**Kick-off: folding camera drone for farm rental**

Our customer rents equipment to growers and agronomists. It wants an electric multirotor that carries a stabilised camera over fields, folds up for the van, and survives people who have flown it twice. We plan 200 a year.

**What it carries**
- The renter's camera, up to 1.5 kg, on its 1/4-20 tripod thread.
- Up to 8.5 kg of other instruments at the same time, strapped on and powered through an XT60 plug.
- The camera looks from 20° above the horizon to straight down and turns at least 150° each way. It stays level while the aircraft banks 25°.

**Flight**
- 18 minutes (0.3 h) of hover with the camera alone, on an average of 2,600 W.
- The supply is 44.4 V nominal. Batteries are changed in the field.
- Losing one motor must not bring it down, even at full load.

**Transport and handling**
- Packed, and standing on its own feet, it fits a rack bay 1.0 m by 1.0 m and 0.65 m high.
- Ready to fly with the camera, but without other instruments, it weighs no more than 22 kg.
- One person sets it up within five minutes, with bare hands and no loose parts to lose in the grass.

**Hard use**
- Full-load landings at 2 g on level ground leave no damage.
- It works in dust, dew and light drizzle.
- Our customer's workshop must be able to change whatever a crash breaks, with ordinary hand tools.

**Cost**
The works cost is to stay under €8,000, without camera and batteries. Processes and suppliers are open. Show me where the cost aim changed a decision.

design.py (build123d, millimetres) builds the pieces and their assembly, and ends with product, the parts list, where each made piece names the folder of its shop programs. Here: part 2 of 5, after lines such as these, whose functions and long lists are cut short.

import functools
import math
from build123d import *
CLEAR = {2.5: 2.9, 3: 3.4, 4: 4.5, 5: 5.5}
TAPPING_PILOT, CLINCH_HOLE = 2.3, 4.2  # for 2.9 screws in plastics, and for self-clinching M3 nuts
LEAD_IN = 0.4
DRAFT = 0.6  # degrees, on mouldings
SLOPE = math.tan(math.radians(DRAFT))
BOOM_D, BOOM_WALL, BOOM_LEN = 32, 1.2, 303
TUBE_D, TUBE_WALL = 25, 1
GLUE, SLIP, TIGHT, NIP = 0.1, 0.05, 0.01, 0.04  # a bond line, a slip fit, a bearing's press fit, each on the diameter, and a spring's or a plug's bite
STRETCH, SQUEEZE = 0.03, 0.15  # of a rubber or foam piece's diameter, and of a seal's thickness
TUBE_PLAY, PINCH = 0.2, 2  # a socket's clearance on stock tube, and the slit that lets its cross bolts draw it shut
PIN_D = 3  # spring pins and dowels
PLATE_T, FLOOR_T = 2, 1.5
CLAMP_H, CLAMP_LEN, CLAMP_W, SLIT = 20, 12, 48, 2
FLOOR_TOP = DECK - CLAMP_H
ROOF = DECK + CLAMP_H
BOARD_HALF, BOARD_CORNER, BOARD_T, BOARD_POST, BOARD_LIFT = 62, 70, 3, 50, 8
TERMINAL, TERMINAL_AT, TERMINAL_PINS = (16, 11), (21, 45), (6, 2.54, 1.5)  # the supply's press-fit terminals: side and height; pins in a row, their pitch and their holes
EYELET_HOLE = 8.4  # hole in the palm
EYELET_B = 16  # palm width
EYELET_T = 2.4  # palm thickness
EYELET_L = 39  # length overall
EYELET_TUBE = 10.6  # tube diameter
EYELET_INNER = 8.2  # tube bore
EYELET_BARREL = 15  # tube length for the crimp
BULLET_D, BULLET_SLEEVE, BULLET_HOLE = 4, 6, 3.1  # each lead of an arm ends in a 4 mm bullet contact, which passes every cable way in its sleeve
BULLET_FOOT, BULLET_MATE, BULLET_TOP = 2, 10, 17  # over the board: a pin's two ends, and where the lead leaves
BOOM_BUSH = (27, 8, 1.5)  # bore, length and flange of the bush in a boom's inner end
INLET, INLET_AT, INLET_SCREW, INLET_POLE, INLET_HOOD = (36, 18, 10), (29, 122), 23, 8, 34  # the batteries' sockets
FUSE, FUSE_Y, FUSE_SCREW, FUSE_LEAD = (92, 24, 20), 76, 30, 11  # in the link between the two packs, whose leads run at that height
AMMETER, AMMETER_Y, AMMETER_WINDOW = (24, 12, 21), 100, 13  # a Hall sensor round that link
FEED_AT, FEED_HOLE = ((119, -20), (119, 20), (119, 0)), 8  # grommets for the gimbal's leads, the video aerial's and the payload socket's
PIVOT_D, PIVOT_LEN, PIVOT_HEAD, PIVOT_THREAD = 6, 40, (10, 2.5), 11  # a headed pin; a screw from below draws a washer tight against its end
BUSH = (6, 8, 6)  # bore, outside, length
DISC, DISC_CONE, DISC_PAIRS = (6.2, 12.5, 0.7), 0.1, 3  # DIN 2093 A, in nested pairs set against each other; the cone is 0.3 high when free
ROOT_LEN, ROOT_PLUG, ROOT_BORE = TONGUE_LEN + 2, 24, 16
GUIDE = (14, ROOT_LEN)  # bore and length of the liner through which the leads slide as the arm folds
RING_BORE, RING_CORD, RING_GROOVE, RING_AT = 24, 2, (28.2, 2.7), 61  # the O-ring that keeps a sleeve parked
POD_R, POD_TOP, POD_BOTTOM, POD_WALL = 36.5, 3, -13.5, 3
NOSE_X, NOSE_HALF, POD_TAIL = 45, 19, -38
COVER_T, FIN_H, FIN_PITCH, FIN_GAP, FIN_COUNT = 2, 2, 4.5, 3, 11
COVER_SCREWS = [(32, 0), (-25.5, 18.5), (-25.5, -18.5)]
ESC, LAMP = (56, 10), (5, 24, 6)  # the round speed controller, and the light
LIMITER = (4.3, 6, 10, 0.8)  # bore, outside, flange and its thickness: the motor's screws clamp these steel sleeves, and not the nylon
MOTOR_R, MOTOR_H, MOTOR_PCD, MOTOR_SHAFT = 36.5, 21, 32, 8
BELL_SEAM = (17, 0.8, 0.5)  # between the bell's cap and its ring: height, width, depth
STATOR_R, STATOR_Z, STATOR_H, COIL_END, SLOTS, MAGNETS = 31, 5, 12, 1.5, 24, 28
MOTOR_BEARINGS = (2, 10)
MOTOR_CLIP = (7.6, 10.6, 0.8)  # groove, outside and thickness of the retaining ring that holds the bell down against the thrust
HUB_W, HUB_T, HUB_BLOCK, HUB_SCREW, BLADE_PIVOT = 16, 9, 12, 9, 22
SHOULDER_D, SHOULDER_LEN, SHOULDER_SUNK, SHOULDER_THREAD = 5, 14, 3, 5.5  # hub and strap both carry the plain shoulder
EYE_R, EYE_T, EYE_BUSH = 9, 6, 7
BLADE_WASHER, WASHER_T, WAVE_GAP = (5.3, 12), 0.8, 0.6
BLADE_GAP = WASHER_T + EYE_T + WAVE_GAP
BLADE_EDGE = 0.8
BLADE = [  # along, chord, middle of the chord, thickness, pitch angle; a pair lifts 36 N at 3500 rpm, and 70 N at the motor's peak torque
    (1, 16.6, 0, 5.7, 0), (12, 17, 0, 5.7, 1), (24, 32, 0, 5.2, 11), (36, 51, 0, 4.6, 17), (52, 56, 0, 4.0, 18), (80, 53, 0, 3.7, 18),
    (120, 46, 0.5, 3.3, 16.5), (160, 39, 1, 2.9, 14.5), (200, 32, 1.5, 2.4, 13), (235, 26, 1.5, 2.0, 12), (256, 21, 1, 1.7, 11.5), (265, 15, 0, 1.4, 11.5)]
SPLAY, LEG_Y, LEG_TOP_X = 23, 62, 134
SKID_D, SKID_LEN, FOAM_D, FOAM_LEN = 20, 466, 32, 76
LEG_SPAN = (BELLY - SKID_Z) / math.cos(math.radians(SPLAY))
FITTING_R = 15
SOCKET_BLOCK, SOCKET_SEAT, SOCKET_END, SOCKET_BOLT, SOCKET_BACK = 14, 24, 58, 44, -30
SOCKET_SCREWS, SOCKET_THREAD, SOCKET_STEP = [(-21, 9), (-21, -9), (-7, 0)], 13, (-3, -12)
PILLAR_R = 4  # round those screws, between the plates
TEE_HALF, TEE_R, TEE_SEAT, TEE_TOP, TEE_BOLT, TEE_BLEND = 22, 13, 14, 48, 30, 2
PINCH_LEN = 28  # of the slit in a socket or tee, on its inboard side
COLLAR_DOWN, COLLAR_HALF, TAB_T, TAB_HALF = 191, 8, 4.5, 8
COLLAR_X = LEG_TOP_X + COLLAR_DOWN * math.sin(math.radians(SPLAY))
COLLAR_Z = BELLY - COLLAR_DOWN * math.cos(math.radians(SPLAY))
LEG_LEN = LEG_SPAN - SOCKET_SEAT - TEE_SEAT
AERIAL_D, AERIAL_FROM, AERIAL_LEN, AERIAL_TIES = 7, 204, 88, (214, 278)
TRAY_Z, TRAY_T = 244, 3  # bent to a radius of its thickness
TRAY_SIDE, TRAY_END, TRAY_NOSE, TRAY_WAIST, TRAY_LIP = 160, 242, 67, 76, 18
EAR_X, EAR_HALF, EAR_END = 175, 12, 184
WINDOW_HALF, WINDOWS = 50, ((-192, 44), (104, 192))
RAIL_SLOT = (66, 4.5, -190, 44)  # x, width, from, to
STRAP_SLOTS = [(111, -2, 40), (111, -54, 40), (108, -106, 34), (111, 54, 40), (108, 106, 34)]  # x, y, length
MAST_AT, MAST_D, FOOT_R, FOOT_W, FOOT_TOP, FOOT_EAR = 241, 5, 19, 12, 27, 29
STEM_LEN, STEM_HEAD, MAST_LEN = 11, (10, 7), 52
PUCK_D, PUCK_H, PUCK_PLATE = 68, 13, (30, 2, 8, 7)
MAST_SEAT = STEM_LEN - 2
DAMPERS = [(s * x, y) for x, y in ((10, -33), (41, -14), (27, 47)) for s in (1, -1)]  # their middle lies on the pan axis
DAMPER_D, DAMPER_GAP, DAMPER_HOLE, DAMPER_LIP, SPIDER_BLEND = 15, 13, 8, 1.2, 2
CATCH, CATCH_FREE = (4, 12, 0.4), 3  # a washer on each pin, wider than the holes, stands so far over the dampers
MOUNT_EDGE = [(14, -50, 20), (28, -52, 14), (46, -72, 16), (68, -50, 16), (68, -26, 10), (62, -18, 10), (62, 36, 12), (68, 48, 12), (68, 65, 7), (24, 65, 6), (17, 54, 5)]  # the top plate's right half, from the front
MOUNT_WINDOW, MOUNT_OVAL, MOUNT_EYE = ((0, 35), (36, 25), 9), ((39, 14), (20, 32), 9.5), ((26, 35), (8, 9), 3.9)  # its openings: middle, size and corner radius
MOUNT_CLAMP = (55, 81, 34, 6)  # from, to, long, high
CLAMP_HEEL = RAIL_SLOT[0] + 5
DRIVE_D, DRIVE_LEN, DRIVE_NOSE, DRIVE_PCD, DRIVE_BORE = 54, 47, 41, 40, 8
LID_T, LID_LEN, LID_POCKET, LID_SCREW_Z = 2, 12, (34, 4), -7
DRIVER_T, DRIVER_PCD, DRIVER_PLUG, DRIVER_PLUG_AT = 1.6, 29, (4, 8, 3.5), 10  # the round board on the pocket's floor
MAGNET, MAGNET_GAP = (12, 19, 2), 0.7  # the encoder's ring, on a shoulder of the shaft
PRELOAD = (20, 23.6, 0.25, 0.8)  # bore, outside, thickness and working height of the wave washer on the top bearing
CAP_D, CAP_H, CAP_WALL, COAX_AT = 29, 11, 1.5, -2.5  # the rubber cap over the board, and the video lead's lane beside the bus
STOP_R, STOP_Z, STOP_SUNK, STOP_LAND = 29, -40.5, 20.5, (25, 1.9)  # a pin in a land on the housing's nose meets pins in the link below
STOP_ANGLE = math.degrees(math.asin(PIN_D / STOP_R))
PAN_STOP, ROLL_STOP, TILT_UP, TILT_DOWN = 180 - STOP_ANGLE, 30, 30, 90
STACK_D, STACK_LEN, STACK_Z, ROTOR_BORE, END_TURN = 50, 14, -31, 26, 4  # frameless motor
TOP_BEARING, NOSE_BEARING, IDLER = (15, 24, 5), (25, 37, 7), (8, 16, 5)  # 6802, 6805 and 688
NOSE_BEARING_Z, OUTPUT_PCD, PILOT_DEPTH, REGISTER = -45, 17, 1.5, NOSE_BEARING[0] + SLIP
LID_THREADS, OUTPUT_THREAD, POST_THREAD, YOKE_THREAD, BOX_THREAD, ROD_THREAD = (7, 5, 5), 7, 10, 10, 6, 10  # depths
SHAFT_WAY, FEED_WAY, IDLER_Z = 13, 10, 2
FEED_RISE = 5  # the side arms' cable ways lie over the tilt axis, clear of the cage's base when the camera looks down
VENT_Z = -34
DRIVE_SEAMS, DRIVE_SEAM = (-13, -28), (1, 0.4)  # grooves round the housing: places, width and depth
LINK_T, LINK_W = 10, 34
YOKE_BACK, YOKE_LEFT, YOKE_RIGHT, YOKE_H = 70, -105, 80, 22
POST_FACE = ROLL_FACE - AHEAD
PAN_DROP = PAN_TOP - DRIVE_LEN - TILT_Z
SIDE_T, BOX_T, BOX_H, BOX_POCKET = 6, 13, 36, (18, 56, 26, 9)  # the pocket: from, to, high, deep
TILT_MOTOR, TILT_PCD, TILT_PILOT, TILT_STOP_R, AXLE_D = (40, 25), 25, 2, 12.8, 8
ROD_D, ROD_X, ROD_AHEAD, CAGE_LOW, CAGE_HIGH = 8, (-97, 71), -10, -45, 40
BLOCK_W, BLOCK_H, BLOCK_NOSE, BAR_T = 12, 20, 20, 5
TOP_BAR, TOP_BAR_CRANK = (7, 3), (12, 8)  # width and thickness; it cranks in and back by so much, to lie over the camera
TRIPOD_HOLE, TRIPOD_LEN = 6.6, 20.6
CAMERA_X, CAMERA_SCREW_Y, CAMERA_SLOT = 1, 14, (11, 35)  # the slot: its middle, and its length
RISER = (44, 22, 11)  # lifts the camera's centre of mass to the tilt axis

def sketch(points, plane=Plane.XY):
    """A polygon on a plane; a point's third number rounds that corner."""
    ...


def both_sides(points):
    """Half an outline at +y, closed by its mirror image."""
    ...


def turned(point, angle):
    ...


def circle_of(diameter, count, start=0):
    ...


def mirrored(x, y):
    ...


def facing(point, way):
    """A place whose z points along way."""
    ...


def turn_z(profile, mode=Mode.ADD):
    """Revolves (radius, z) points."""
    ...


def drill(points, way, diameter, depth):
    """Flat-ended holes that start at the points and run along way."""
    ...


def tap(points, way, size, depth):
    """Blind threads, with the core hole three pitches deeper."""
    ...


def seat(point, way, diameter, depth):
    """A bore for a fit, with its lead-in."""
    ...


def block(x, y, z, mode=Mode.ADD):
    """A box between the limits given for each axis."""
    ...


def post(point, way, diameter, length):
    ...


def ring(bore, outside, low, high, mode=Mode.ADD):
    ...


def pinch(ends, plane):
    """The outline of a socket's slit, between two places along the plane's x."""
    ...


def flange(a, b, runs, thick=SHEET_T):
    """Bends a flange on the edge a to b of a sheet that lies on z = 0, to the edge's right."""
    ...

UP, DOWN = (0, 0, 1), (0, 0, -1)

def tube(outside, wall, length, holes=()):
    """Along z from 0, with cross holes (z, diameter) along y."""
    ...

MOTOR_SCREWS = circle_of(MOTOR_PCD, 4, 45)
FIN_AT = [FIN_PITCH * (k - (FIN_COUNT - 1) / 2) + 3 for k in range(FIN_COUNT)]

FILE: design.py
def make_pod_cover():
    """The speed controller's heat sink; z = 0 lies on the pod's rim."""
    with BuildPart() as cover:
        with BuildSketch() as plan:
            Circle(POD_R - 0.5)
            add(sketch(both_sides([(25, NOSE_HALF - 0.5), (NOSE_X - 1, NOSE_HALF - 0.5, 5)])))
            add(sketch(both_sides([(-26, 24.4), (POD_TAIL - 0.3, 15.5, 2)])))
            fillet(plan.vertices().filter_by_position(Axis.X, 26, 34), 6.5)
        extrude(amount=-COVER_T)
        with BuildSketch(Plane.XY.offset(-COVER_T)):
            with Locations(*[(x, 0) for x in FIN_AT]):
                Rectangle(FIN_PITCH - FIN_GAP, 2 * POD_R)
            Circle(POD_R - 0.5, mode=Mode.INTERSECT)
        extrude(amount=-FIN_H)
        drill([(x, y, 0) for x, y in COVER_SCREWS], DOWN, 3.2, COVER_T)
    return cover.part


def make_prop_hub():
    """The bar lies along y, and z = 0 sits on the motor's bell."""
    with BuildPart() as hub:
        with BuildSketch():
            SlotCenterToCenter(2 * BLADE_PIVOT, HUB_W, rotation=90)
        extrude(amount=HUB_T)
        with BuildSketch(Plane.XY.offset(HUB_T)):
            Circle(HUB_BLOCK)
            Rectangle(HUB_W, 2 * BLADE_PIVOT, mode=Mode.INTERSECT)
        extrude(amount=BLADE_GAP)
        seat((0, 0, 0), UP, MOTOR_SHAFT, HUB_T + BLADE_GAP)
        drill([(0, s * HUB_SCREW, 0) for s in (1, -1)], UP, CLEAR[3], HUB_T + BLADE_GAP)
        drill([(0, s * BLADE_PIVOT, 0) for s in (1, -1)], UP, 4, HUB_T)
        drill([(0, s * BLADE_PIVOT, HUB_T) for s in (1, -1)], DOWN, SHOULDER_D, SHOULDER_SUNK)
    return hub.part


STRAP_H = SHOULDER_LEN - SHOULDER_SUNK - BLADE_GAP


def make_prop_strap():
    with BuildPart() as strap:
        with BuildSketch():
            SlotCenterToCenter(2 * BLADE_PIVOT, HUB_W, rotation=90)
            with Locations((HUB_W / 2 + 28, 0), (-HUB_W / 2 - 28, 0)):  # waist
                Circle(30, mode=Mode.SUBTRACT)
        extrude(amount=STRAP_H)
        drill([(0, s * HUB_SCREW, 0) for s in (1, -1)], UP, CLEAR[3], STRAP_H)
        drill([(0, s * BLADE_PIVOT, 0) for s in (1, -1)], UP, SHOULDER_D, STRAP_H)
    return strap.part


def blade_plane(row, hand):
    """A blade section's plane: its x runs along the chord to the leading edge, and its y up."""
    along, _, middle, _, angle = row
    c, s = math.cos(math.radians(angle)), math.sin(math.radians(angle))
    return Plane((along, hand * middle, 0), x_dir=(0, hand * c, s), z_dir=(hand, 0, 0))


def aerofoil(row, hand):
    half, body, land = row[1] / 2, row[3] - BLADE_EDGE, BLADE_EDGE / 2
    fullness = [(1, 0), (0.85, 0.55), (0.4, 1), (-0.3, 0.75), (-1, 0)]
    share = 0.5 + min(row[4], 6) / 20  # of the thickness, above the chord: the root is even, the blade flat below
    top, under = ([Vector(half * u, side * (land + body * part * v)) for u, v in fullness] for side, part in ((1, share), (-1, 1 - share)))
    return blade_plane(row, hand) * Wire([Edge.make_spline(top), Edge.make_line(top[-1], under[-1]), Edge.make_spline(under[::-1]), Edge.make_line(under[0], top[0])])


def blade(hand):
    """Along x from its pivot; hand 1 turns anticlockwise."""
    with BuildPart() as part:
        add(Solid.make_loft([aerofoil(row, hand) for row in BLADE]))
        Cylinder(EYE_R, EYE_T)
        Cylinder(EYE_BUSH / 2, 2 * EYE_T, mode=Mode.SUBTRACT)
    return part.part


def make_blade_ccw():
    return blade(1)


def make_blade_cw():
    return blade(-1)


# ---------------------------------------------------------------- landing gear and tray

LEAN = Rot(0, -SPLAY, 0)  # z then runs up the right leg
LEVEL = Rot(0, SPLAY, 0)  # the level frame, seen from a leg
INBOARD = Plane((-FITTING_R, 0, 0), x_dir=UP, z_dir=(1, 0, 0))  # on a fitting's inboard side, looking in


def socket_head():
    with BuildSketch() as head:
        Circle(FITTING_R)
        add(sketch(both_sides([(0, FITTING_R), (SOCKET_BACK, FITTING_R, 5)])))
    return head.sketch


def make_leg_socket():
    """z runs up the leg, and the origin lies under the lower plate."""
    with BuildPart() as socket:
        extrude(Pos(0, 0, -SOCKET_BLOCK) * socket_head(), 2 * SOCKET_BLOCK + 2, dir=UP)
        post((0, 0, -SOCKET_BLOCK), DOWN, 2 * FITTING_R, SOCKET_END - SOCKET_BLOCK)
        with Locations(LEVEL):
            block((-50, 50), (-20, 20), (0, 40), Mode.SUBTRACT)
            block((SOCKET_STEP[0], 50), (-20, 20), (SOCKET_STEP[1], 0), Mode.SUBTRACT)  # clears the canopy's rim
            tap([(x, y, 0) for x, y in SOCKET_SCREWS], DOWN, 4, SOCKET_THREAD)
        seat((0, 0, -SOCKET_END), UP, TUBE_D + TUBE_PLAY, SOCKET_END - SOCKET_SEAT)
        extrude(pinch((-SOCKET_END - PINCH, PINCH_LEN - SOCKET_END), INBOARD), FITTING_R / 2, mode=Mode.SUBTRACT)
        drill([(0, -FITTING_R, -SOCKET_BOLT)], (0, 1, 0), CLEAR[3], 2 * FITTING_R)
    return socket.part


def make_leg_pillar():
    """Stands between the plates over a leg socket, whose screws pass through it: the two plates take the leg's moment as a pull and a push."""
    with BuildPart() as pillar:
        with BuildSketch():
            add(sketch(SOCKET_SCREWS))
            offset(amount=PILLAR_R)
        extrude(amount=ROOF - FLOOR_TOP)
        drill([(x, y, 0) for x, y in SOCKET_SCREWS], UP, CLEAR[4], ROOF - FLOOR_TOP)
    return pillar.part


LEG_HOLES_AT = [(up - TEE_SEAT, CLEAR[3]) for up in (TEE_BOLT, LEG_SPAN - COLLAR_DOWN, LEG_SPAN - SOCKET_BOLT)]


def make_leg():
    return tube(TUBE_D, TUBE_WALL, LEG_LEN, LEG_HOLES_AT)


SKID_END = [(SKID_D / 2 - TUBE_WALL, 0.3), (SKID_D / 2 - TUBE_WALL + 0.3, 0), (SKID_D / 2 - 0.3, 0), (SKID_D / 2, 0.3)]


def make_skid():
    with BuildPart() as skid:
        turn_z([*SKID_END, *((r, SKID_LEN - z) for r, z in reversed(SKID_END))])
    return skid.part


def tee_rooms(reach):
    """The skid's bore from each end, and the leg's socket as it is moulded."""
    skid, leg, rooms = (SKID_D + GLUE) / 2, TUBE_D / 2 - 0.4, []
    for way in (1, -1):
        with BuildPart() as room:
            revolve(sketch([(0, 0), (skid, 0), (skid + (TEE_HALF + reach) * SLOPE, way * (TEE_HALF + reach)), (0, way * (TEE_HALF + reach))]), Axis.Y)
        rooms.append(room.part)
    with BuildPart() as room:
        turn_z([(0, 4), (7.8, 4), (9.5, TEE_SEAT), (leg, TEE_SEAT), (leg + (TEE_TOP + reach - TEE_SEAT) * SLOPE, TEE_TOP + reach), (0, TEE_TOP + reach)])
    return [*rooms, room.part]


def tee_form():
    with BuildPart() as form:
        revolve(sketch([(0, -TEE_HALF), (TEE_R, 0.3 - TEE_HALF), (TEE_R, TEE_HALF - 0.3), (0, TEE_HALF)]), Axis.Y)
        turn_z([(0, 0), (TEE_R - 2, 0), (FITTING_R, TEE_SEAT + 3), (FITTING_R, TEE_TOP - 0.3), (0, TEE_TOP)])
        fillet(form.edges().filter_by(GeomType.BSPLINE), TEE_BLEND)
        extrude(pinch((TEE_TOP - PINCH_LEN, TEE_TOP + PINCH), INBOARD), FITTING_R / 2, taper=DRAFT, mode=Mode.SUBTRACT)
    return form.part


def make_skid_tee():
    """The skid runs along y, and z up the leg."""
    with BuildPart() as tee:
        add(tee_form())
        add(tee_rooms(1), mode=Mode.SUBTRACT)
        drill([(0, 0, TEE_TOP)], DOWN, TUBE_D + TUBE_PLAY, TEE_TOP - TEE_SEAT)
        drill([(0, -FITTING_R, TEE_BOLT)], (0, 1, 0), CLEAR[3], 2 * FITTING_R)
    return tee.part


def make_skid_sleeve():
    """Foam, open at both ends."""
    with BuildPart() as sleeve:
        bore = SKID_D * (1 - STRETCH) / 2
        turn_z([(bore, 0), (FOAM_D / 2 - 0.7, 0, 4), (FOAM_D / 2, FOAM_LEN / 2), (FOAM_D / 2 - 0.7, FOAM_LEN, 4), (bore, FOAM_LEN)])
    return sleeve.part


TAB_TOP, TAB_HOLE = TRAY_Z - COLLAR_Z, EAR_X - COLLAR_X


def collar_room(reach):
    r = (TUBE_D + TUBE_PLAY) / 2
    with BuildPart() as room:
        turn_z([(0, -COLLAR_HALF - 5), (r - 5 * SLOPE, -COLLAR_HALF - 5), (r + (2 * COLLAR_HALF + reach) * SLOPE, COLLAR_HALF + reach), (0, COLLAR_HALF + reach)])
    return room.part


def collar_form():
    with BuildPart() as form:
        turn_z([(0, -COLLAR_HALF), (FITTING_R, 0.3 - COLLAR_HALF), (FITTING_R, COLLAR_HALF - 0.3), (0, COLLAR_HALF)])
        under, tip = TAB_TOP - TAB_T, TAB_HOLE - 8
        side = Plane(LEVEL * Plane.XZ.location)
        extrude(sketch([(tip, TAB_TOP), (-9, TAB_TOP), (-9, under), (tip, under)], side), TAB_HALF, both=True, taper=DRAFT)
        extrude(sketch([(TAB_HOLE + 6, under + 1), (-10, under + 1), (-10, under - 9.5)], side), 1.5, both=True)  # gusset
    return form.part


def make_tray_collar():
    """z runs up the leg; the level tab carries an ear of the tray."""
    with BuildPart() as collar:
        add(collar_form())
        add(collar_room(8), mode=Mode.SUBTRACT)
        drill([(0, -2 * FITTING_R, 0)], (0, 1, 0), CLEAR[3], 4 * FITTING_R)
        with Locations(LEVEL):
            drill([(TAB_HOLE, 0, TAB_TOP + 1)], DOWN, CLEAR[4], TAB_T + 2)
    return collar.part


AERIAL_X = (TUBE_D + AERIAL_D) / 2


def tie_loop(grow):
    """What a tie is drawn round: a leg, and on it the aerial."""
    a, b = TUBE_D / 2 + grow, AERIAL_D / 2 + grow
    angle = math.degrees(math.acos((a - b) / AERIAL_X))
    with BuildSketch() as loop:
        Circle(a)
        with Locations((AERIAL_X, 0)):
            Circle(b)
        add(sketch(both_sides([turned((a, 0), angle), (AERIAL_X + turned((b, 0), angle)[0], turned((b, 0), angle)[1])])))
    return loop.sketch


def between(a, b, start, end):
    """The line a to b, shortened at each end."""
    way = (Vector(*b) - Vector(*a)).normalized()
    return tuple(Vector(*a) + way * start)[:2], tuple(Vector(*b) - way * end)[:2]


TRAY_HALF = [(TRAY_NOSE, -TRAY_END), (TRAY_SIDE, -TRAY_WAIST), (TRAY_SIDE, TRAY_WAIST), (TRAY_NOSE, TRAY_END)]
TRAY_EDGES = [between(*TRAY_HALF[:2], 2, 8), between(*TRAY_HALF[1:3], 30, 30), between(*TRAY_HALF[2:], 8, 2), between(TRAY_HALF[3], (-TRAY_NOSE, TRAY_END), 2, 2)]
TRAY_EDGES += [tuple((-x, -y) for x, y in edge) for edge in TRAY_EDGES]
TRAY_RUNS = [(90, TRAY_LIP - 2 * TRAY_T)]


def tray_floor():
    x, width, start, end = RAIL_SLOT
    with BuildSketch() as floor:
        add(sketch([*TRAY_HALF, *((-x, -y) for x, y in TRAY_HALF)]))
        with Locations((0, LEG_Y), (0, -LEG_Y)):  # ears
            RectangleRounded(2 * EAR_END, 2 * EAR_HALF, 6)
        for front, back in WINDOWS:
            with Locations((0, (front + back) / 2)):
                RectangleRounded(2 * WINDOW_HALF, back - front, 3, mode=Mode.SUBTRACT)
        with Locations((x, (start + end) / 2), (-x, (start + end) / 2)):  # the gimbal's clamps slide in these
            SlotOverall(end - start, width, rotation=90, mode=Mode.SUBTRACT)
        for sx, sy, length in STRAP_SLOTS:
            with Locations((sx, sy), (-sx, sy)):
                SlotOverall(length, 4, mode=Mode.SUBTRACT)
        with Locations(*mirrored(EAR_X, LEG_Y)):
            Circle(CLEAR[4] / 2, mode=Mode.SUBTRACT)
    return floor.sketch


def make_tray():
    with BuildPart() as tray:
        extrude(tray_floor(), TRAY_T, dir=UP)
        for a, b in TRAY_EDGES:
            flange(a, b, TRAY_RUNS, TRAY_T)
    return tray.part


# ---------------------------------------------------------------- satellite mast

FOOT_SCREW, FOOT_EAR_H = 24, 7


def foot_side():
    with BuildSketch() as side:
        Circle(FOOT_R)
        add(sketch([(-FOOT_W / 2, 0), (FOOT_W / 2, 0), (FOOT_W / 2, FOOT_TOP, 1), (-FOOT_W / 2, FOOT_TOP, 1)]))
        add(sketch(both_sides([(0, FOOT_EAR_H), (FOOT_EAR, FOOT_EAR_H, 1)])))
        fillet([v for v in side.vertices() if abs(math.hypot(v.X, v.Y) - FOOT_R) < 0.01 and min(abs(v.X), abs(v.Y)) > 1], 3.5)
    return side.sketch


def make_mast_foot():
    """A slit ring; z runs along the boom, and y up."""
    with BuildPart() as foot:
        extrude(foot_side(), FOOT_W / 2, both=True)
        seat((0, 0, FOOT_W / 2), DOWN, BOOM_D + TUBE_PLAY, FOOT_W)
        block((0, FOOT_EAR), (-SLIT / 2, SLIT / 2), (-FOOT_W, FOOT_W), Mode.SUBTRACT)
        drill([(FOOT_SCREW, 0, 0)], (0, 1, 0), CLEAR[3], FOOT_EAR_H)
        drill([(FOOT_SCREW, 0, 0)], (0, -1, 0), 3, FOOT_EAR_H)
        drill([(0, FOOT_TOP, 0)], (0, -1, 0), 5, FOOT_TOP)
    return foot.part


STEM_TOP = STEM_LEN + STEM_HEAD[1]
STEM_NECK, STEM_THREAD, STEM_RELIEF = 7, 7.5, (3.9, 1.2)
STEM_PROFILE = [(2, -STEM_THREAD), (2.5, 0.5 - STEM_THREAD), (2.5, 0), (STEM_NECK / 2, 0), (STEM_NECK / 2, STEM_LEN - 1.5), (STEM_HEAD[0] / 2, STEM_LEN + 1), (STEM_HEAD[0] / 2, STEM_TOP - LEAD_IN), (STEM_HEAD[0] / 2 - LEAD_IN, STEM_TOP)]


def make_mast_stem():
    """Screws into the foot with its M5 end."""
    with BuildPart() as stem:
        turn_z([(0, -STEM_THREAD), *STEM_PROFILE, (0, STEM_TOP)])
        turn_z([(STEM_RELIEF[0] / 2, 0), (3, 0), (3, -STEM_RELIEF[1]), (STEM_RELIEF[0] / 2, -STEM_RELIEF[1])], Mode.SUBTRACT)
        drill([(0, 0, STEM_TOP)], DOWN, MAST_D + GLUE, STEM_TOP - MAST_SEAT)
    return stem.part


def make_mast():
    with BuildPart() as mast:
        post((0, 0, 0), UP, MAST_D, MAST_LEN)
    return mast.part


PLATE_PROFILE = [(PUCK_PLATE[2] / 2 - LEAD_IN, -PUCK_PLATE[3]), (PUCK_PLATE[2] / 2, LEAD_IN - PUCK_PLATE[3]), (PUCK_PLATE[2] / 2, 0), (PUCK_PLATE[0] / 2, 0), (PUCK_PLATE[0] / 2, PUCK_PLATE[1])]


def make_puck_plate():
    with BuildPart() as plate:
        turn_z([(0, -PUCK_PLATE[3]), *PLATE_PROFILE, (0, PUCK_PLATE[1])])
        drill([(0, 0, -PUCK_PLATE[3])], UP, MAST_D + GLUE, PUCK_PLATE[3])
    return plate.part


# ---------------------------------------------------------------- gimbal

DRIVE_SCREWS, OUTPUT_SCREWS = circle_of(DRIVE_PCD, 4, 45), circle_of(OUTPUT_PCD, 4, 45)
LID_SCREWS = [facing((x, y, LID_SCREW_Z), (x, y, 0)) for x, y in circle_of(DRIVE_D, 3, -90)]
PHASE_HOLE, PHASE_D = (0, 17.5), 7
DRIVER_SCREWS = circle_of(DRIVER_PCD, 2, 45)


def left_and_right(points):
    """Half an outline at +x, closed by its mirror image."""
    return [*points, *((-p[0], *p[1:]) for p in reversed(points) if p[0])]


def make_damper_top():
    """An open butterfly plate, whose lobes lie on the tray beside its window."""
    with BuildPart() as plate:
        with BuildSketch():
            add(sketch(left_and_right(MOUNT_EDGE)))
            for (x, y), size, radius in (MOUNT_WINDOW, MOUNT_OVAL, MOUNT_EYE):
                with Locations(*{(x, y), (-x, y)}):
                    RectangleRounded(*size, radius, mode=Mode.SUBTRACT)
            Circle(CAP_D / 2 + 1, mode=Mode.SUBTRACT)  # for the leads
            with Locations(*DAMPERS):
                Circle(DAMPER_HOLE / 2, mode=Mode.SUBTRACT)
        extrude(amount=PLATE_T)
    return plate.part


def make_damper_base():
    """A spider on the pan drive, with a leg to each damper."""
    with BuildPart() as plate:
        with BuildSketch():
            Circle(DRIVE_D / 2 - 1)
            for x, y in DAMPERS:
                with Locations((x / 2, y / 2)):
                    SlotCenterToCenter(math.hypot(x, y), DAMPER_D, rotation=math.degrees(math.atan2(y, x)))
            offset(amount=SPIDER_BLEND)
            offset(amount=-SPIDER_BLEND)
            with Locations(*DAMPERS):
                Circle(DAMPER_HOLE / 2, mode=Mode.SUBTRACT)
            with Locations(*DRIVE_SCREWS):
                Circle(CLEAR[3] / 2, mode=Mode.SUBTRACT)
            Circle(CAP_D / 2, mode=Mode.SUBTRACT)
        extrude(amount=PLATE_T)
    return plate.part


def make_mount_clamp():
    start, end, length, height = MOUNT_CLAMP
    with BuildPart() as clamp:
        with BuildSketch():
            with Locations(((start + end) / 2, 0)):
                RectangleRounded(end - start, length, 2)
        extrude(amount=height)
        block((start, CLAMP_HEEL), (-length, length), (0, PLATE_T), Mode.SUBTRACT)
        drill([(RAIL_SLOT[0], 0, 0)], UP, CLEAR[4], height)
    return clamp.part


# The bearings are pressed on the shaft, and slide into their seats: the nose bearing is bonded there, and the top one floats.
TOP_SEAT, NOSE_SEAT = (TOP_BEARING[1] + 2 * TIGHT) / 2, (NOSE_BEARING[1] + 3 * TIGHT) / 2
TOP_JOURNAL, NOSE_JOURNAL = (TOP_BEARING[0] + TIGHT) / 2, (NOSE_BEARING[0] + TIGHT) / 2
CAN_OUT = [(DRIVE_D / 2, -LID_T), (DRIVE_D / 2, NOSE_BEARING_Z + 8), (STOP_LAND[0], STOP_Z + STOP_LAND[1]), (STOP_LAND[0], STOP_Z - STOP_LAND[1]), (DRIVE_NOSE / 2, 0.5 - DRIVE_LEN)]
CAN_IN = [(STACK_D / 2 + 0.425, -LID_T), (STACK_D / 2 + 0.025, -LID_T - LEAD_IN), (STACK_D / 2 + 0.025, STACK_Z), (STACK_D / 2 - 1.2, STACK_Z), (STACK_D / 2 - 1.2, NOSE_BEARING_Z + 8.5),
          (NOSE_BEARING[1] / 2 + LEAD_IN, NOSE_BEARING_Z + 8.5), (NOSE_SEAT, NOSE_BEARING_Z + 8.5 - LEAD_IN), (NOSE_SEAT, NOSE_BEARING_Z), (17, NOSE_BEARING_Z), (17, 0.5 - DRIVE_LEN)]


def make_drive_housing():
    """Pan and roll: z = 0 is the drive's mounting face, and the output points to -z."""
    with BuildPart() as housing:
        turn_z([*CAN_OUT, *reversed(CAN_IN)])
        for z in DRIVE_SEAMS:
            ring(DRIVE_D - 2 * DRIVE_SEAM[1], 2 * DRIVE_D, z, z + DRIVE_SEAM[0], Mode.SUBTRACT)
        with Locations(*LID_SCREWS):
            Cylinder(CLEAR[2.5] / 2, 8, mode=Mode.SUBTRACT)
        drill([(-DRIVE_D / 2, 0, VENT_Z)], (1, 0, 0), 3, 6)
        drill([(0, -STOP_SUNK, STOP_Z)], (0, -1, 0), PIN_D, DRIVE_D / 2)
    return housing.part


TOP_BEARING_Z = -LID_LEN
LID_OUT = [(STACK_D / 2 - LEAD_IN, -LID_LEN), (STACK_D / 2 - 0.02, LEAD_IN - LID_LEN), (STACK_D / 2 - 0.02, -LID_T), (DRIVE_D / 2, -LID_T), (DRIVE_D / 2, 0)]
LID_WEB = TOP_BEARING_Z + TOP_BEARING[2] + PRELOAD[3]
LID_SEAT = [(TOP_BEARING[1] / 2 + LEAD_IN, -LID_LEN), (TOP_SEAT, LEAD_IN - LID_LEN), (TOP_SEAT, LID_WEB), (10.2, LID_WEB), (10.2, -LID_POCKET[1])]


def make_drive_lid():
    with BuildPart() as lid:
        turn_z([*LID_OUT, (LID_POCKET[0] / 2, 0), (LID_POCKET[0] / 2, -LID_POCKET[1]), *reversed(LID_SEAT)])
        tap([(x, y, 0) for x, y in DRIVE_SCREWS], DOWN, 3, LID_THREADS[0])
        with Locations(*LID_SCREWS):
            tap([(0, 0, (STACK_D - DRIVE_D) / 2)], DOWN, 2.5, LID_THREADS[1])
        drill([(*PHASE_HOLE, 0)], DOWN, PHASE_D, LID_LEN)
        tap([(x, y, -LID_POCKET[1]) for x, y in DRIVER_SCREWS], DOWN, 2.5, LID_THREADS[2])
    return lid.part


SHAFT_END, SHAFT_TOP, ROTOR_SEAT = -DRIVE_LEN - PILOT_DEPTH, -LID_POCKET[1] - MAGNET_GAP, STACK_Z - 2
MAGNET_Z = SHAFT_TOP - MAGNET[2]
SHAFT_UPPER = [(MAGNET[0] / 2 - LEAD_IN, SHAFT_TOP), ((MAGNET[0] - SLIP) / 2, SHAFT_TOP - LEAD_IN), ((MAGNET[0] - SLIP) / 2, MAGNET_Z),
               (TOP_BEARING[0] / 2 - LEAD_IN, MAGNET_Z), (TOP_JOURNAL, MAGNET_Z - LEAD_IN), (TOP_JOURNAL, TOP_BEARING_Z), (8.8, TOP_BEARING_Z), (8.8, TOP_BEARING_Z - 2),
               (ROTOR_BORE / 2 - LEAD_IN, TOP_BEARING_Z - 2), (ROTOR_BORE / 2 - 0.015, TOP_BEARING_Z - 2 - LEAD_IN), (ROTOR_BORE / 2 - 0.015, ROTOR_SEAT), (14, ROTOR_SEAT)]
SHAFT_LOWER = [(14, NOSE_BEARING_Z + NOSE_BEARING[2]), (NOSE_JOURNAL, NOSE_BEARING_Z + NOSE_BEARING[2]), (NOSE_JOURNAL, SHAFT_END + LEAD_IN), (NOSE_BEARING[0] / 2 - LEAD_IN, SHAFT_END)]


def make_drive_shaft():
    with BuildPart() as shaft:
        turn_z([(DRIVE_BORE / 2, SHAFT_TOP), *SHAFT_UPPER, *SHAFT_LOWER, (DRIVE_BORE / 2, SHAFT_END)])
        tap([(x, y, SHAFT_END) for x, y in OUTPUT_SCREWS], UP, 3, OUTPUT_THREAD)
    return shaft.part


def output_face():
    """Where a link sits on a drive's shaft, with its face at z = 0 and the link below."""
    seat((0, 0, 0), DOWN, REGISTER, PILOT_DEPTH)
    drill([(0, 0, 0)], DOWN, DRIVE_BORE, LINK_T)
    drill([(x, y, 0) for x, y in OUTPUT_SCREWS], DOWN, CLEAR[3], LINK_T)


POST_SCREWS = (-10, 10)
POST_T, POST_HALF, POST_CABLE, POST_WAY = 8, 14, -22, 12
PAN_WINDOW = (36, POST_FACE - 8)


def make_pan_arm():
    """From the pan shaft back to the roll post; z = 0 is its top."""
    end = POST_FACE + POST_T
    with BuildPart() as arm:
        with BuildSketch() as plan:
            Circle(LINK_W / 2)
            add(sketch([(-POST_HALF, 0), (POST_HALF, 0), (POST_HALF, end), (-POST_HALF, end)]))
            fillet(plan.vertices().filter_by_position(Axis.Y, 1, LINK_W / 2), 8)
            with Locations((0, sum(PAN_WINDOW) / 2)):
                SlotOverall(PAN_WINDOW[1] - PAN_WINDOW[0], 14, rotation=90, mode=Mode.SUBTRACT)
        extrude(amount=-LINK_T)
        output_face()
        drill([(x, POST_FACE + POST_T / 2, 0) for x in POST_SCREWS], DOWN, CLEAR[4], LINK_T)
        drill([(0, STOP_R, 0)], DOWN, PIN_D, LINK_T)
    return arm.part


def make_roll_post():
    """Carries the roll drive on its face z = 0; y runs up to the pan arm."""
    top = PAN_DROP - LINK_T
    with BuildPart() as part:
        with BuildSketch() as face:
            Circle(DRIVE_D / 2)
            add(sketch([(-POST_HALF, 0), (POST_HALF, 0), (POST_HALF, top), (-POST_HALF, top)]))
            fillet([v for v in face.vertices() if 1 < v.Y < DRIVE_D / 2], 12)
        extrude(amount=POST_T)
        drill([(x, y, 0) for x, y in DRIVE_SCREWS], UP, CLEAR[3], POST_T)
        drill([(0, 0, 0)], UP, CAP_D, POST_T)
        drill([(0, top + POST_CABLE, 0)], UP, POST_WAY, POST_T)
        tap([(x, top, POST_T / 2) for x in POST_SCREWS], (0, -1, 0), 4, POST_THREAD)
    return part.part


YOKE_DOWELS, DOWEL_LEN, DOWEL_SUNK = (-7.5, 7.5), 12, 7  # they hold the side arms, and so both tilt bearings, in line
ARM_SCREW = (YOKE_BACK + LINK_T / 2, 0)
ARM_DOWELS = [(ARM_SCREW[0], y) for y in YOKE_DOWELS]
ROLL_PINS, YOKE_LOBE = [turned((0, -STOP_R), s * (ROLL_STOP + STOP_ANGLE)) for s in (1, -1)], (23, 29)


def make_yoke_bar():
    """Its face z = 0 sits on the roll shaft; y is up."""
    with BuildPart() as bar:
        with BuildSketch() as face:
            Circle(LINK_W / 2)
            add(sketch(both_sides([(-YOKE_RIGHT, YOKE_H / 2), (-YOKE_LEFT, YOKE_H / 2)])))
            add(sketch([(-YOKE_LOBE[0], 0), (-YOKE_LOBE[0], -YOKE_LOBE[1], 5), (YOKE_LOBE[0], -YOKE_LOBE[1], 5), (YOKE_LOBE[0], 0)]))  # for the stop pins
            fillet([v for v in face.vertices() if abs(v.X) <= YOKE_LOBE[0] + 1 and abs(abs(v.Y) - YOKE_H / 2) < 0.01], 8)
            for end in (-YOKE_RIGHT, -YOKE_LEFT):
                with Locations((end / 2 + math.copysign(3, end), 0)):
                    SlotOverall(abs(end) - 44, 10, mode=Mode.SUBTRACT)
        extrude(amount=-LINK_T)
        output_face()
        for end in (-YOKE_RIGHT, -YOKE_LEFT):
            tap([(end, 0, -LINK_T / 2)], (-end, 0, 0), 4, YOKE_THREAD)
            drill([(end, y, -LINK_T / 2) for y in YOKE_DOWELS], (-end, 0, 0), PIN_D, DOWEL_SUNK)
        drill([(x, y, 0) for x, y in ROLL_PINS], DOWN, PIN_D, LINK_T)
    return bar.part

def side_arm(thickness):
    """A yoke arm's blank: x runs back from the tilt axis, and z outward."""
    back = YOKE_BACK + LINK_T
    with BuildSketch() as side:
        Circle(BOX_H / 2)
        add(sketch(both_sides([(0, BOX_H / 2), (back - 20, BOX_H / 2, 20), (back, YOKE_H / 2, 3)])))
    extrude(side.sketch, thickness, dir=UP)
    drill([(*ARM_SCREW, 0)], UP, CLEAR[4], thickness)
    drill([(x, y, 0) for x, y in ARM_DOWELS], UP, PIN_D + 2 * TIGHT, thickness)


TILT_SCREWS = circle_of(TILT_PCD, 3, 0)
TILT_FLANK = math.degrees(math.asin((BLOCK_H + PIN_D) / 2 / TILT_STOP_R))
TILT_PINS = [turned((-TILT_STOP_R, 0), angle) for angle in (-TILT_UP - TILT_FLANK, TILT_DOWN + TILT_FLANK)]  # the tilt block's flanks meet them behind the cage rod


def make_motor_arm():
    with BuildPart() as arm:
        side_arm(SIDE_T)
        seat((0, 0, SIDE_T), DOWN, SHAFT_WAY, SIDE_T)  # for the motor's pilot
        drill([(x, y, 0) for x, y in TILT_PINS], UP, PIN_D, SIDE_T)
        drill([(x, y, 0) for x, y in TILT_SCREWS], UP, CLEAR[3], SIDE_T)
        drill([(*BOX_FEED, 0)], UP, FEED_WAY, SIDE_T)
    return arm.part


BOX_SCREWS = [(13.5, 11), (13.5, -11), (62, 0)]
WAY_W, WAY_DEEP, AXLE_BORE = 5, 4, 5
BOX_FEED = (BOX_POCKET[1] - 8, FEED_RISE)
IDLER_FEED = (BOX_FEED[0], -FEED_RISE)  # the idler arm's y points down


def make_idler_arm():
    """Holds the idler bearing, and the gimbal's controller in a pocket."""
    start, end, height, depth = BOX_POCKET
    with BuildPart() as arm:
        side_arm(BOX_T)
        with BuildSketch(Plane.XY.offset(BOX_T)):
            with Locations(((start + end) / 2, 0)):
                RectangleRounded(end - start, height, 4)
        extrude(amount=-depth, mode=Mode.SUBTRACT)
        seat((0, 0, BOX_T), DOWN, IDLER[1] - TIGHT, BOX_T - IDLER_Z)
        drill([(0, 0, 0)], UP, SHAFT_WAY, BOX_T)
        drill([(*IDLER_FEED, 0)], UP, FEED_WAY, BOX_T)
        block((0, start + 1), (-WAY_W / 2, WAY_W / 2), (BOX_T - WAY_DEEP, BOX_T), Mode.SUBTRACT)  # cable way to the hollow axle
        tap([(x, y, BOX_T) for x, y in BOX_SCREWS], DOWN, 2.5, BOX_THREAD)
    return arm.part


def make_idler_cover():
    with BuildPart() as cover:
        with BuildSketch():
            Circle(BOX_H / 2)
            add(sketch(both_sides([(0, BOX_H / 2), (YOKE_BACK - 14, BOX_H / 2, 8), (YOKE_BACK - 2, YOKE_H / 2, 3)])))
            with Locations(*BOX_SCREWS):
                Circle(CLEAR[2.5] / 2, mode=Mode.SUBTRACT)
        extrude(amount=PLATE_T)
    return cover.part


AXLE_LEN = ROD_X[0] + BLOCK_W / 2 - YOKE_LEFT + IDLER_Z + IDLER[2]
AXLE_R = (AXLE_D - 2 * TIGHT) / 2  # slides through the 688 bearing, and is bonded there
AXLE_PROFILE = [(AXLE_D / 2 - LEAD_IN, -AXLE_LEN), (AXLE_R, LEAD_IN - AXLE_LEN), (AXLE_R, 0), (5, 0), (5, 2)]


def make_idler_axle():
    with BuildPart() as axle:
        turn_z([(AXLE_BORE / 2, -AXLE_LEN), *AXLE_PROFILE, (AXLE_BORE / 2, 2)])
    return axle.part


def make_tilt_block():
    """Joins an axle, along z, to a cage rod, along y; a set screw holds each."""
    with BuildPart() as part:
        extrude(sketch(both_sides([(-BLOCK_NOSE, BLOCK_H / 2, 3), (BLOCK_H / 2, BLOCK_H / 2, 8)])), BLOCK_W / 2, both=True)
        seat((0, 0, BLOCK_W / 2), DOWN, AXLE_D + SLIP, BLOCK_W)
        drill([(ROD_AHEAD, -BLOCK_H / 2, 0)], (0, 1, 0), ROD_D + SLIP, BLOCK_H)
        drill([(0, 0, 0)], (1, 0, 0), 4, BLOCK_H / 2)
        drill([(ROD_AHEAD, 0, 0)], (-1, 0, 0), 4, BLOCK_NOSE)
    return part.part


def make_cage_rod():
    length = CAGE_HIGH - CAGE_LOW
    with BuildPart() as rod:
        turn_z([(0, 0), (ROD_D / 2 - LEAD_IN, 0), (ROD_D / 2, LEAD_IN), (ROD_D / 2, length - LEAD_IN), (ROD_D / 2 - LEAD_IN, length), (0, length)])
        tap([(0, 0, 0)], UP, 4, ROD_THREAD)
        tap([(0, 0, length)], DOWN, 4, ROD_THREAD)
    return rod.part


ROD_ENDS = [(x, ROD_AHEAD) for x in ROD_X]


def make_cage_top():
    (width, thick), (inward, back) = TOP_BAR, TOP_BAR_CRANK
    knees = [(ROD_X[0] + inward, ROD_AHEAD + back), (ROD_X[1] - inward, ROD_AHEAD + back)]
    with BuildPart() as bar:
        with BuildSketch():
            for a, b in zip([ROD_ENDS[0], *knees], [*knees, ROD_ENDS[1]]):
                SlotCenterPoint(tuple((u + v) / 2 for u, v in zip(a, b)), b, width)
            with Locations(*ROD_ENDS):
                Circle(ROD_D / 2 + 1)
                Circle(CLEAR[4] / 2, mode=Mode.SUBTRACT)
        extrude(amount=thick)
    return bar.part


def make_cage_base():
    with BuildPart() as bar:
        with BuildSketch():
            with Locations((sum(ROD_X) / 2, ROD_AHEAD)):
                RectangleRounded(ROD_X[1] - ROD_X[0] + BLOCK_W, 18, 5)
            with Locations(*ROD_ENDS):
                Circle(CLEAR[4] / 2, mode=Mode.SUBTRACT)
            with Locations((CAMERA_X, CAMERA_SLOT[0])):
                RectangleRounded(RISER[0], CAMERA_SLOT[1] + 14, 6)
                SlotOverall(CAMERA_SLOT[1], TRIPOD_HOLE, rotation=90, mode=Mode.SUBTRACT)  # for the 1/4-20 UNC tripod screw; the camera slides to balance
        extrude(amount=-BAR_T)
    return bar.part


RISER_HOLES = (13, 12)  # place and diameter, for lightness


def make_camera_riser():
    with BuildPart() as riser:
        with BuildSketch():
            RectangleRounded(*RISER[:2], 4)
        extrude(amount=RISER[2])
        drill([(0, 0, 0)], UP, TRIPOD_HOLE, RISER[2])
        drill([(s * RISER_HOLES[0], 0, 0) for s in (1, -1)], UP, RISER_HOLES[1], RISER[2])
    return riser.part


# ---------------------------------------------------------------- bought parts

def socket_drive(top, across, depth):
    with BuildSketch(Plane.XY.offset(top)) as recess:
        RegularPolygon(across / 2, 6, major_radius=False)
    extrude(recess.sketch, -depth, mode=Mode.SUBTRACT)


def shank(size, length):
    return [(0, -length), (size * 0.38, -length), (size / 2, size * 0.12 - length), (size / 2, 0)]


def make_button_screw(size, length):
    """ISO 7380"""
    head, height, key = {2.5: (4.7, 1.4, 1.5), 3: (5.7, 1.65, 2), 4: (7.6, 2.2, 2.5), 8: (14, 4.4, 5)}[size]
    with BuildPart() as screw:
        turn_z([*shank(size, length), (head / 2, 0), (head / 2, 0.15 * height), (0.42 * head, 0.6 * height), (0.24 * head, height), (0, height)])
        socket_drive(height, key, 0.6 * height)
    return screw.part


def make_cap_screw(size, length):
    """ISO 4762"""
    head, key = {3: (5.5, 2.5), 4: (7, 3)}[size]
    with BuildPart() as screw:
        turn_z([*shank(size, length), (head / 2, 0), (head / 2, 0.9 * size), (0.45 * head, size), (0, size)])
        socket_drive(size, key, 0.55 * size)
    return screw.part


def make_set_screw(length):
    """ISO 4026, M4"""
    with BuildPart() as screw:
        turn_z([*shank(4, length), (0, 0)])
        socket_drive(0, 2, 1.95)
    return screw.part


def make_tapping_screw():
    with BuildPart() as screw:
        turn_z([(0, -9.5), (0.3, -9.5), (1.45, -7.2), (1.45, 0), (2.75, 0), (2.75, 1.4), (1.8, 2.4), (0, 2.4)])
        block((-1.4, 1.4), (-0.35, 0.35), (1.1, 2.4), Mode.SUBTRACT)
        block((-0.35, 0.35), (-1.4, 1.4), (1.1, 2.4), Mode.SUBTRACT)
    return screw.part


def make_shoulder_screw(diameter, length, head, size, thread, neck):
    """z = 0 is the shoulder's end; the thread, with its neck, lies below."""
    r, core, top = diameter / 2 - TIGHT, 0.38 * size, length + head[1]
    with BuildPart() as screw:
        turn_z([*shank(size, thread)[:-1], (size / 2, -neck), (core, -neck), (core, 0), (r - 0.15, 0), (r, 0.15), (r, length), (head[0] / 2, length), (head[0] / 2, top - LEAD_IN), (head[0] / 2 - LEAD_IN, top), (0, top)])
        socket_drive(top, diameter / 2, 0.6 * head[1])
    return screw.part


def make_pivot_pin():
    """z = 0 is under its head; its tip is tapped."""
    r, (head, height) = PIVOT_D / 2 - TIGHT, PIVOT_HEAD
    with BuildPart() as pin:
        turn_z([(0, -PIVOT_LEN), (r - 0.15, -PIVOT_LEN), (r, 0.15 - PIVOT_LEN), (r, 0), (head / 2, 0), (head / 2, height - LEAD_IN), (head / 2 - LEAD_IN, height), (0, height)])
        socket_drive(height, PIVOT_D / 2, 0.6 * height)
        tap([(0, 0, -PIVOT_LEN)], UP, 4, PIVOT_THREAD)
    return pin.part


def make_spring_pin(length):
    """ISO 8752, as fitted; along z from 0."""
    r, wall = PIN_D / 2, 0.6
    with BuildPart() as pin:
        turn_z([(r - wall, 0), (r - wall / 2, 0), (r, wall), (r, length - wall), (r - wall / 2, length), (r - wall, length)])
        block((-0.18, 0.18), (-PIN_D, 0), (0, length), Mode.SUBTRACT)
    return pin.part


def make_dowel():
    """ISO 2338"""
    r = PIN_D / 2
    with BuildPart() as dowel:
        turn_z([(0, 0), (r - 0.3, 0), (r, 0.3), (r, DOWEL_LEN - 0.3), (r - 0.3, DOWEL_LEN), (0, DOWEL_LEN)])
    return dowel.part


def make_tripod_screw():
    """1/4-20 UNC"""
    with BuildPart() as screw:
        turn_z([*shank(6.35, TRIPOD_LEN), (6, 0), (6, 3), (0, 3)])
        socket_drive(3, 4, 2)
    return screw.part


def make_nut(size):
    """ISO 10511, with its nylon insert."""
    flats, body, height = {3: (5.5, 2.4, 4), 4: (7, 3.2, 5)}[size]
    with BuildPart() as nut:
        with BuildSketch():
            RegularPolygon(flats / 2, 6, major_radius=False)
        extrude(amount=body)
        turn_z([(0, body), (0.47 * flats, body), (0.4 * flats, height), (0, height)])
        drill([(0, 0, 0)], UP, size, height)
    return nut.part


def make_ring(bore, outside, length):
    """A washer, spacer or one ring of a bearing."""
    with BuildPart() as part:
        ring(bore, outside, 0, length)
    return part.part


def bearing_rings(bore, outside, width):
    split = bore + 0.32 * (outside - bore)
    return make_ring(bore, split, width), make_ring(split + 0.1, outside, width)


def make_bush():
    bore, outside, length = BUSH
    with BuildPart() as bush:
        turn_z([(bore / 2, -length), (outside / 2 - 0.3, -length), (outside / 2, 0.5 - length), (outside / 2, 0), (bore / 2, 0)])
    return bush.part


def make_disc_spring():
    """Drawn as fitted, with its outer edge on z = 0."""
    bore, outside, thick = DISC
    with BuildPart() as disc:
        turn_z([(outside / 2, 0), (outside / 2, thick), (bore / 2, DISC_CONE + thick), (bore / 2, DISC_CONE)])
    return disc.part


def make_spring_washer():
    """Bowed, and drawn as fitted: free, it is nearly twice as high."""
    (bore, outside), thick = BLADE_WASHER, 0.2
    bow = outside ** 2 / (8 * (WAVE_GAP + NIP - thick))
    with BuildPart() as washer:
        with Locations((0, 0, bow - NIP)):
            Cylinder(bow, outside + 1, rotation=(90, 0, 0))
            Cylinder(bow - thick, outside + 1, rotation=(90, 0, 0), mode=Mode.SUBTRACT)
        Cylinder(outside / 2, 4 * WAVE_GAP, mode=Mode.INTERSECT)
        Cylinder(bore / 2, 4 * WAVE_GAP, mode=Mode.SUBTRACT)
    return washer.part


def make_wave_washer():
    """Three waves, drawn at their working height."""
    bore, outside, thick, high = PRELOAD
    wave = (high - thick) / 2
    rims = [Edge.make_spline([(*turned((d / 2, 0), a), wave * (1 + math.cos(math.radians(3 * a)))) for a in range(0, 360, 10)], periodic=True) for d in (bore, outside)]
    with BuildPart() as washer:
        extrude(Face.make_surface_from_curves(*rims), thick, dir=UP)
    return washer.part


def make_limiter():
    bore, outside, rim, thick = LIMITER
    with BuildPart() as sleeve:
        ring(bore, outside + NIP, 0, POD_TOP)
        ring(bore, rim, -thick, 0)
    return sleeve.part


def make_clinch_nut():
    with BuildPart() as nut:
        turn_z([(1.5, -0.9), (CLINCH_HOLE / 2, -0.9), (CLINCH_HOLE / 2, 0), (3.15, 0), (3.15, 1.5), (1.5, 1.5)])
    return nut.part


def make_lead_guide():
    """Lines the root fitting's tongue, and keeps an arm's leads off all metal at the fold."""
    bore, length = GUIDE
    with BuildPart() as guide:
        turn_z([(bore / 2, 0, 0.9), ((ROOT_BORE - GLUE) / 2, 0), ((ROOT_BORE - GLUE) / 2, length), (bore / 2, length, 0.9)])
    return guide.part


def make_boom_bush():
    """Its rounded flange covers the boom's sawn end, z = 0."""
    (bore, length, thick), r = BOOM_BUSH, (BOOM_D - 2 * BOOM_WALL - GLUE) / 2
    with BuildPart() as bush:
        turn_z([(bore / 2, -thick, 1.4), (BOOM_D / 2, -thick), (BOOM_D / 2, 0), (r, 0), (r, length), (bore / 2, length, 1)])
    return bush.part


def make_o_ring():
    with BuildPart() as part:
        Torus((RING_BORE + RING_CORD) / 2, RING_CORD / 2)
    return part.part


def make_grommet():
    with BuildPart() as part:
        r = FEED_HOLE / 2
        turn_z([(2.5, -1.5), (r + 1.5, -1.5), (r + 1.5, 0), (r, 0), (r, FLOOR_T), (r + 1.5, FLOOR_T), (r + 1.5, FLOOR_T + 1.5), (2.5, FLOOR_T + 1.5)])
    return part.part


def make_damper():
    """A hollow silicone ball with a groove for each plate; z = 0 lies on the lower one."""
    lip, neck, top = DAMPER_HOLE / 2 + DAMPER_LIP, DAMPER_HOLE / 2, DAMPER_GAP + PLATE_T
    with BuildPart() as ball:
        turn_z([(2.5, -PLATE_T - DAMPER_LIP), (lip, -PLATE_T - DAMPER_LIP), (lip, -PLATE_T), (neck, -PLATE_T), (neck, 0), (lip, 0), (DAMPER_D / 2 + 1.2, DAMPER_GAP / 2, 6), (lip, DAMPER_GAP), (neck, DAMPER_GAP),
                (neck, top), (lip, top), (lip, top + DAMPER_LIP), (2.5, top + DAMPER_LIP), (2.5, DAMPER_GAP - 1), (DAMPER_D / 2 - 1.5, DAMPER_GAP / 2), (2.5, 1)])
    return ball.part


CATCH_Z = -DAMPER_GAP - 2 * (PLATE_T + DAMPER_LIP) - CATCH_FREE - CATCH[2]


def make_damper_pin():
    """Its bead snaps into a damper's lower neck. If the dampers let go, the lower plate lands on its head, and the washer whose teeth bite into its tip on the upper plate."""
    neck, r = -PLATE_T - DAMPER_LIP - 1, (CATCH[0] + 2 * NIP) / 2
    with BuildPart() as pin:
        turn_z([(0, 1.2), (5.5, 1.2), (5.5, 0), (2.5, 0), (2.5, neck), (3.2, neck - 1.1), (r, neck - 3), (r, CATCH_Z - 2.2), (r - 0.8, CATCH_Z - 3), (0, CATCH_Z - 3)])
    return pin.part


def make_motor_base():
    """Outrunner, with z = 0 on its mounting face."""
    with BuildPart() as base:
        turn_z([(IDLER[1] / 2, 0), (MOTOR_R - 2, 0), (MOTOR_R - 2, 2.5), (21, 2.5), (21, STATOR_Z + STATOR_H), (19.5, STATOR_Z + STATOR_H), (19.5, 7), (10.5, 7), (10.5, 15), (IDLER[1] / 2, 15)])
        ring(13, IDLER[1], MOTOR_BEARINGS[0] + IDLER[2], MOTOR_BEARINGS[1])
        drill([(x, y, 0) for x, y in MOTOR_SCREWS], UP, 4, 7)
    return base.part


def make_motor_stator():
    with BuildPart() as stator:
        with BuildSketch(Plane.XY.offset(STATOR_Z)):
            Circle(STATOR_R)
            Circle(21, mode=Mode.SUBTRACT)
            with PolarLocations(0, SLOTS, 180 / SLOTS):
                add(sketch(both_sides([(22.5, 1.6), (29.8, 2.6), (30, 0.8), (32, 0.8)])), mode=Mode.SUBTRACT)
        extrude(amount=STATOR_H)
    return stator.part


def make_motor_coils():
    with BuildPart() as coils:
        with PolarLocations(0, SLOTS):
            block((23, 29.4), (-2.8, 2.8), (STATOR_Z - COIL_END, STATOR_Z + STATOR_H + COIL_END))
            block((22, 30), (-1.45, 1.45), (STATOR_Z, STATOR_Z + STATOR_H), Mode.SUBTRACT)
        ring(44, 48, STATOR_Z - COIL_END - 0.7, STATOR_Z - 1)  # links between the coils
    return coils.part


def make_motor_bell():
    top = MOTOR_H
    with BuildPart() as bell:
        turn_z([(0, 0.3), (MOTOR_SHAFT / 2, 0.3), (MOTOR_SHAFT / 2, 15), (5.2, 15), (5.2, 15.5), (13, 15.5), (14, top - 2), (MOTOR_R - 2, top - 2), (MOTOR_R - 2, 3.5), (MOTOR_R, 3.5),
                (MOTOR_R, top - 1.2), (MOTOR_R - 1.5, top), (MOTOR_SHAFT / 2 - 0.02, top), (MOTOR_SHAFT / 2 - 0.02, top + 3.6), (MOTOR_SHAFT / 2 - 0.4, top + 4), (0, top + 4)])
        ring(2 * (MOTOR_R - BELL_SEAM[2]), 3 * MOTOR_R, BELL_SEAM[0], BELL_SEAM[0] + BELL_SEAM[1], Mode.SUBTRACT)
        ring(*MOTOR_CLIP[:2], MOTOR_BEARINGS[0] - MOTOR_CLIP[2], MOTOR_BEARINGS[0], Mode.SUBTRACT)
        drill([(0, s * HUB_SCREW, top) for s in (1, -1)], DOWN, 3, 5.5)
    return bell.part


def make_motor_magnets():
    with BuildPart() as magnets:
        ring(2 * STATOR_R + 1, 2 * MOTOR_R - 4, STATOR_Z - 0.5, STATOR_Z + STATOR_H + 0.5)
        with PolarLocations(0, MAGNETS):
            block((STATOR_R, MOTOR_R - 2.5), (-0.6, 0.6), (0, MOTOR_H), Mode.SUBTRACT)
    return magnets.part


def make_case(size, radius=2):
    """A potted or cased electronic unit, standing on z = 0."""
    with BuildPart() as case:
        with BuildSketch():
            RectangleRounded(size[0], size[1], radius)
        extrude(amount=size[2])
        chamfer(case.faces().sort_by(Axis.Z)[-1].edges(), radius / 3)
    return case.part


def make_speed_controller():
    with BuildPart() as case:
        turn_z([(0, 0), (ESC[0] / 2, 0), (ESC[0] / 2, ESC[1], 1), (0, ESC[1])])
    return case.part


def make_power_terminal():
    """Its pins are pressed into the board, whose top is z = 0."""
    (side, height), (count, pitch, hole) = TERMINAL, TERMINAL_PINS
    with BuildPart() as terminal:
        block((-side / 2, side / 2), (-side / 2, side / 2), (0, height))
        with GridLocations(pitch, pitch, count, count):
            Cylinder((hole + NIP) / 2, BOARD_T + 1, align=(Align.CENTER, Align.CENTER, Align.MAX))
        drill([(0, 0, height)], DOWN, 8, height - 1)
    return terminal.part


def make_eyelet_lug():
    end = EYELET_L - EYELET_B / 2
    with BuildPart() as lug:
        with BuildSketch():
            Circle(EYELET_B / 2)
            with Locations((EYELET_B / 4, 0)):
                Rectangle(EYELET_B / 2 + 0.2, EYELET_B)
            Circle(EYELET_HOLE / 2, mode=Mode.SUBTRACT)
        extrude(amount=EYELET_T)
        with BuildSketch(Plane.YZ.offset(EYELET_B / 2)):  # the flat palm opens into the tube
            with Locations((0, EYELET_T / 2)):
                RectangleRounded(EYELET_B, EYELET_T, 0.2 * EYELET_T)
        with BuildSketch(Plane.YZ.offset(end - EYELET_BARREL)):
            with Locations((0, EYELET_TUBE / 2)):
                RectangleRounded(EYELET_TUBE, EYELET_TUBE, EYELET_TUBE / 2 - 0.02)  # as good as round
        loft()
        with BuildSketch(Plane.YZ.offset(end - EYELET_BARREL)):
            with Locations((0, EYELET_TUBE / 2)):
                Circle(EYELET_TUBE / 2)
        extrude(amount=EYELET_BARREL)
        with BuildSketch(Plane.YZ.offset(end)):
            with Locations((0, EYELET_TUBE / 2)):
                Circle(EYELET_INNER / 2)
        extrude(amount=-EYELET_BARREL, mode=Mode.SUBTRACT)
        with Locations((end - EYELET_BARREL + 1.3, 0, EYELET_TUBE)):
            Cylinder(0.8, EYELET_TUBE, mode=Mode.SUBTRACT)  # to see that the wire is home
    return lug.part


def make_arm_socket():
    """Plus; it stands on the board, z = 0. Minus has its pin on the board, so that an arm's leads can't be crossed."""
    with BuildPart() as socket:
        post((0, 0, 0), DOWN, BULLET_HOLE - 0.1, BOARD_T + 1)
        post((0, 0, 0), UP, BULLET_SLEEVE, BULLET_MATE)
        drill([(0, 0, BULLET_FOOT)], UP, BULLET_D - NIP, BULLET_MATE)
    return socket.part


def make_arm_plug():
    with BuildPart() as plug:
        post((0, 0, BULLET_MATE), DOWN, BULLET_D, BULLET_MATE - BULLET_FOOT)
        post((0, 0, BULLET_MATE), UP, BULLET_SLEEVE, BULLET_TOP - BULLET_MATE)
    return plug.part


def make_return_pin():
    with BuildPart() as pin:
        post((0, 0, 0), DOWN, BULLET_HOLE - 0.1, BOARD_T + 1)
        post((0, 0, 0), UP, BULLET_SLEEVE, BULLET_FOOT)
        post((0, 0, 0), UP, BULLET_D, BULLET_MATE)
    return pin.part


def make_return_socket():
    with BuildPart() as socket:
        post((0, 0, BULLET_FOOT), UP, BULLET_SLEEVE, BULLET_TOP - BULLET_FOOT)
        drill([(0, 0, 0)], UP, BULLET_D - NIP, BULLET_MATE)
    return socket.part


def make_current_sensor():
    with BuildPart() as sensor:
        add(make_case(AMMETER))
        drill([(0, -AMMETER[1] / 2, FUSE_LEAD)], (0, 1, 0), AMMETER_WINDOW, AMMETER[1])
    return sensor.part


def make_battery_socket():
    """Its flange lies on the lower plate, z = 0, and its mouth looks down."""
    with BuildPart() as socket:
        add(make_case((2 * INLET_SCREW + 8, INLET[1] + 4, 5), 3))
        add(Pos(0, 0, -INLET[2]) * make_case((INLET[0], INLET[1], INLET[2] + INLET_HOOD)))
        block((2 - INLET[0] / 2, INLET[0] / 2 - 2), (1.5 - INLET[1] / 2, INLET[1] / 2 - 1.5), (-INLET[2], -1), Mode.SUBTRACT)
        drill([(s * INLET_SCREW, 0, 0) for s in (1, -1)], UP, 3, 5)
    return socket.part


def make_main_fuse():
    with BuildPart() as holder:
        add(make_case(FUSE, 3))
        drill([(s * FUSE_SCREW, 0, 0) for s in (1, -1)], UP, 3, 6)
    return holder.part
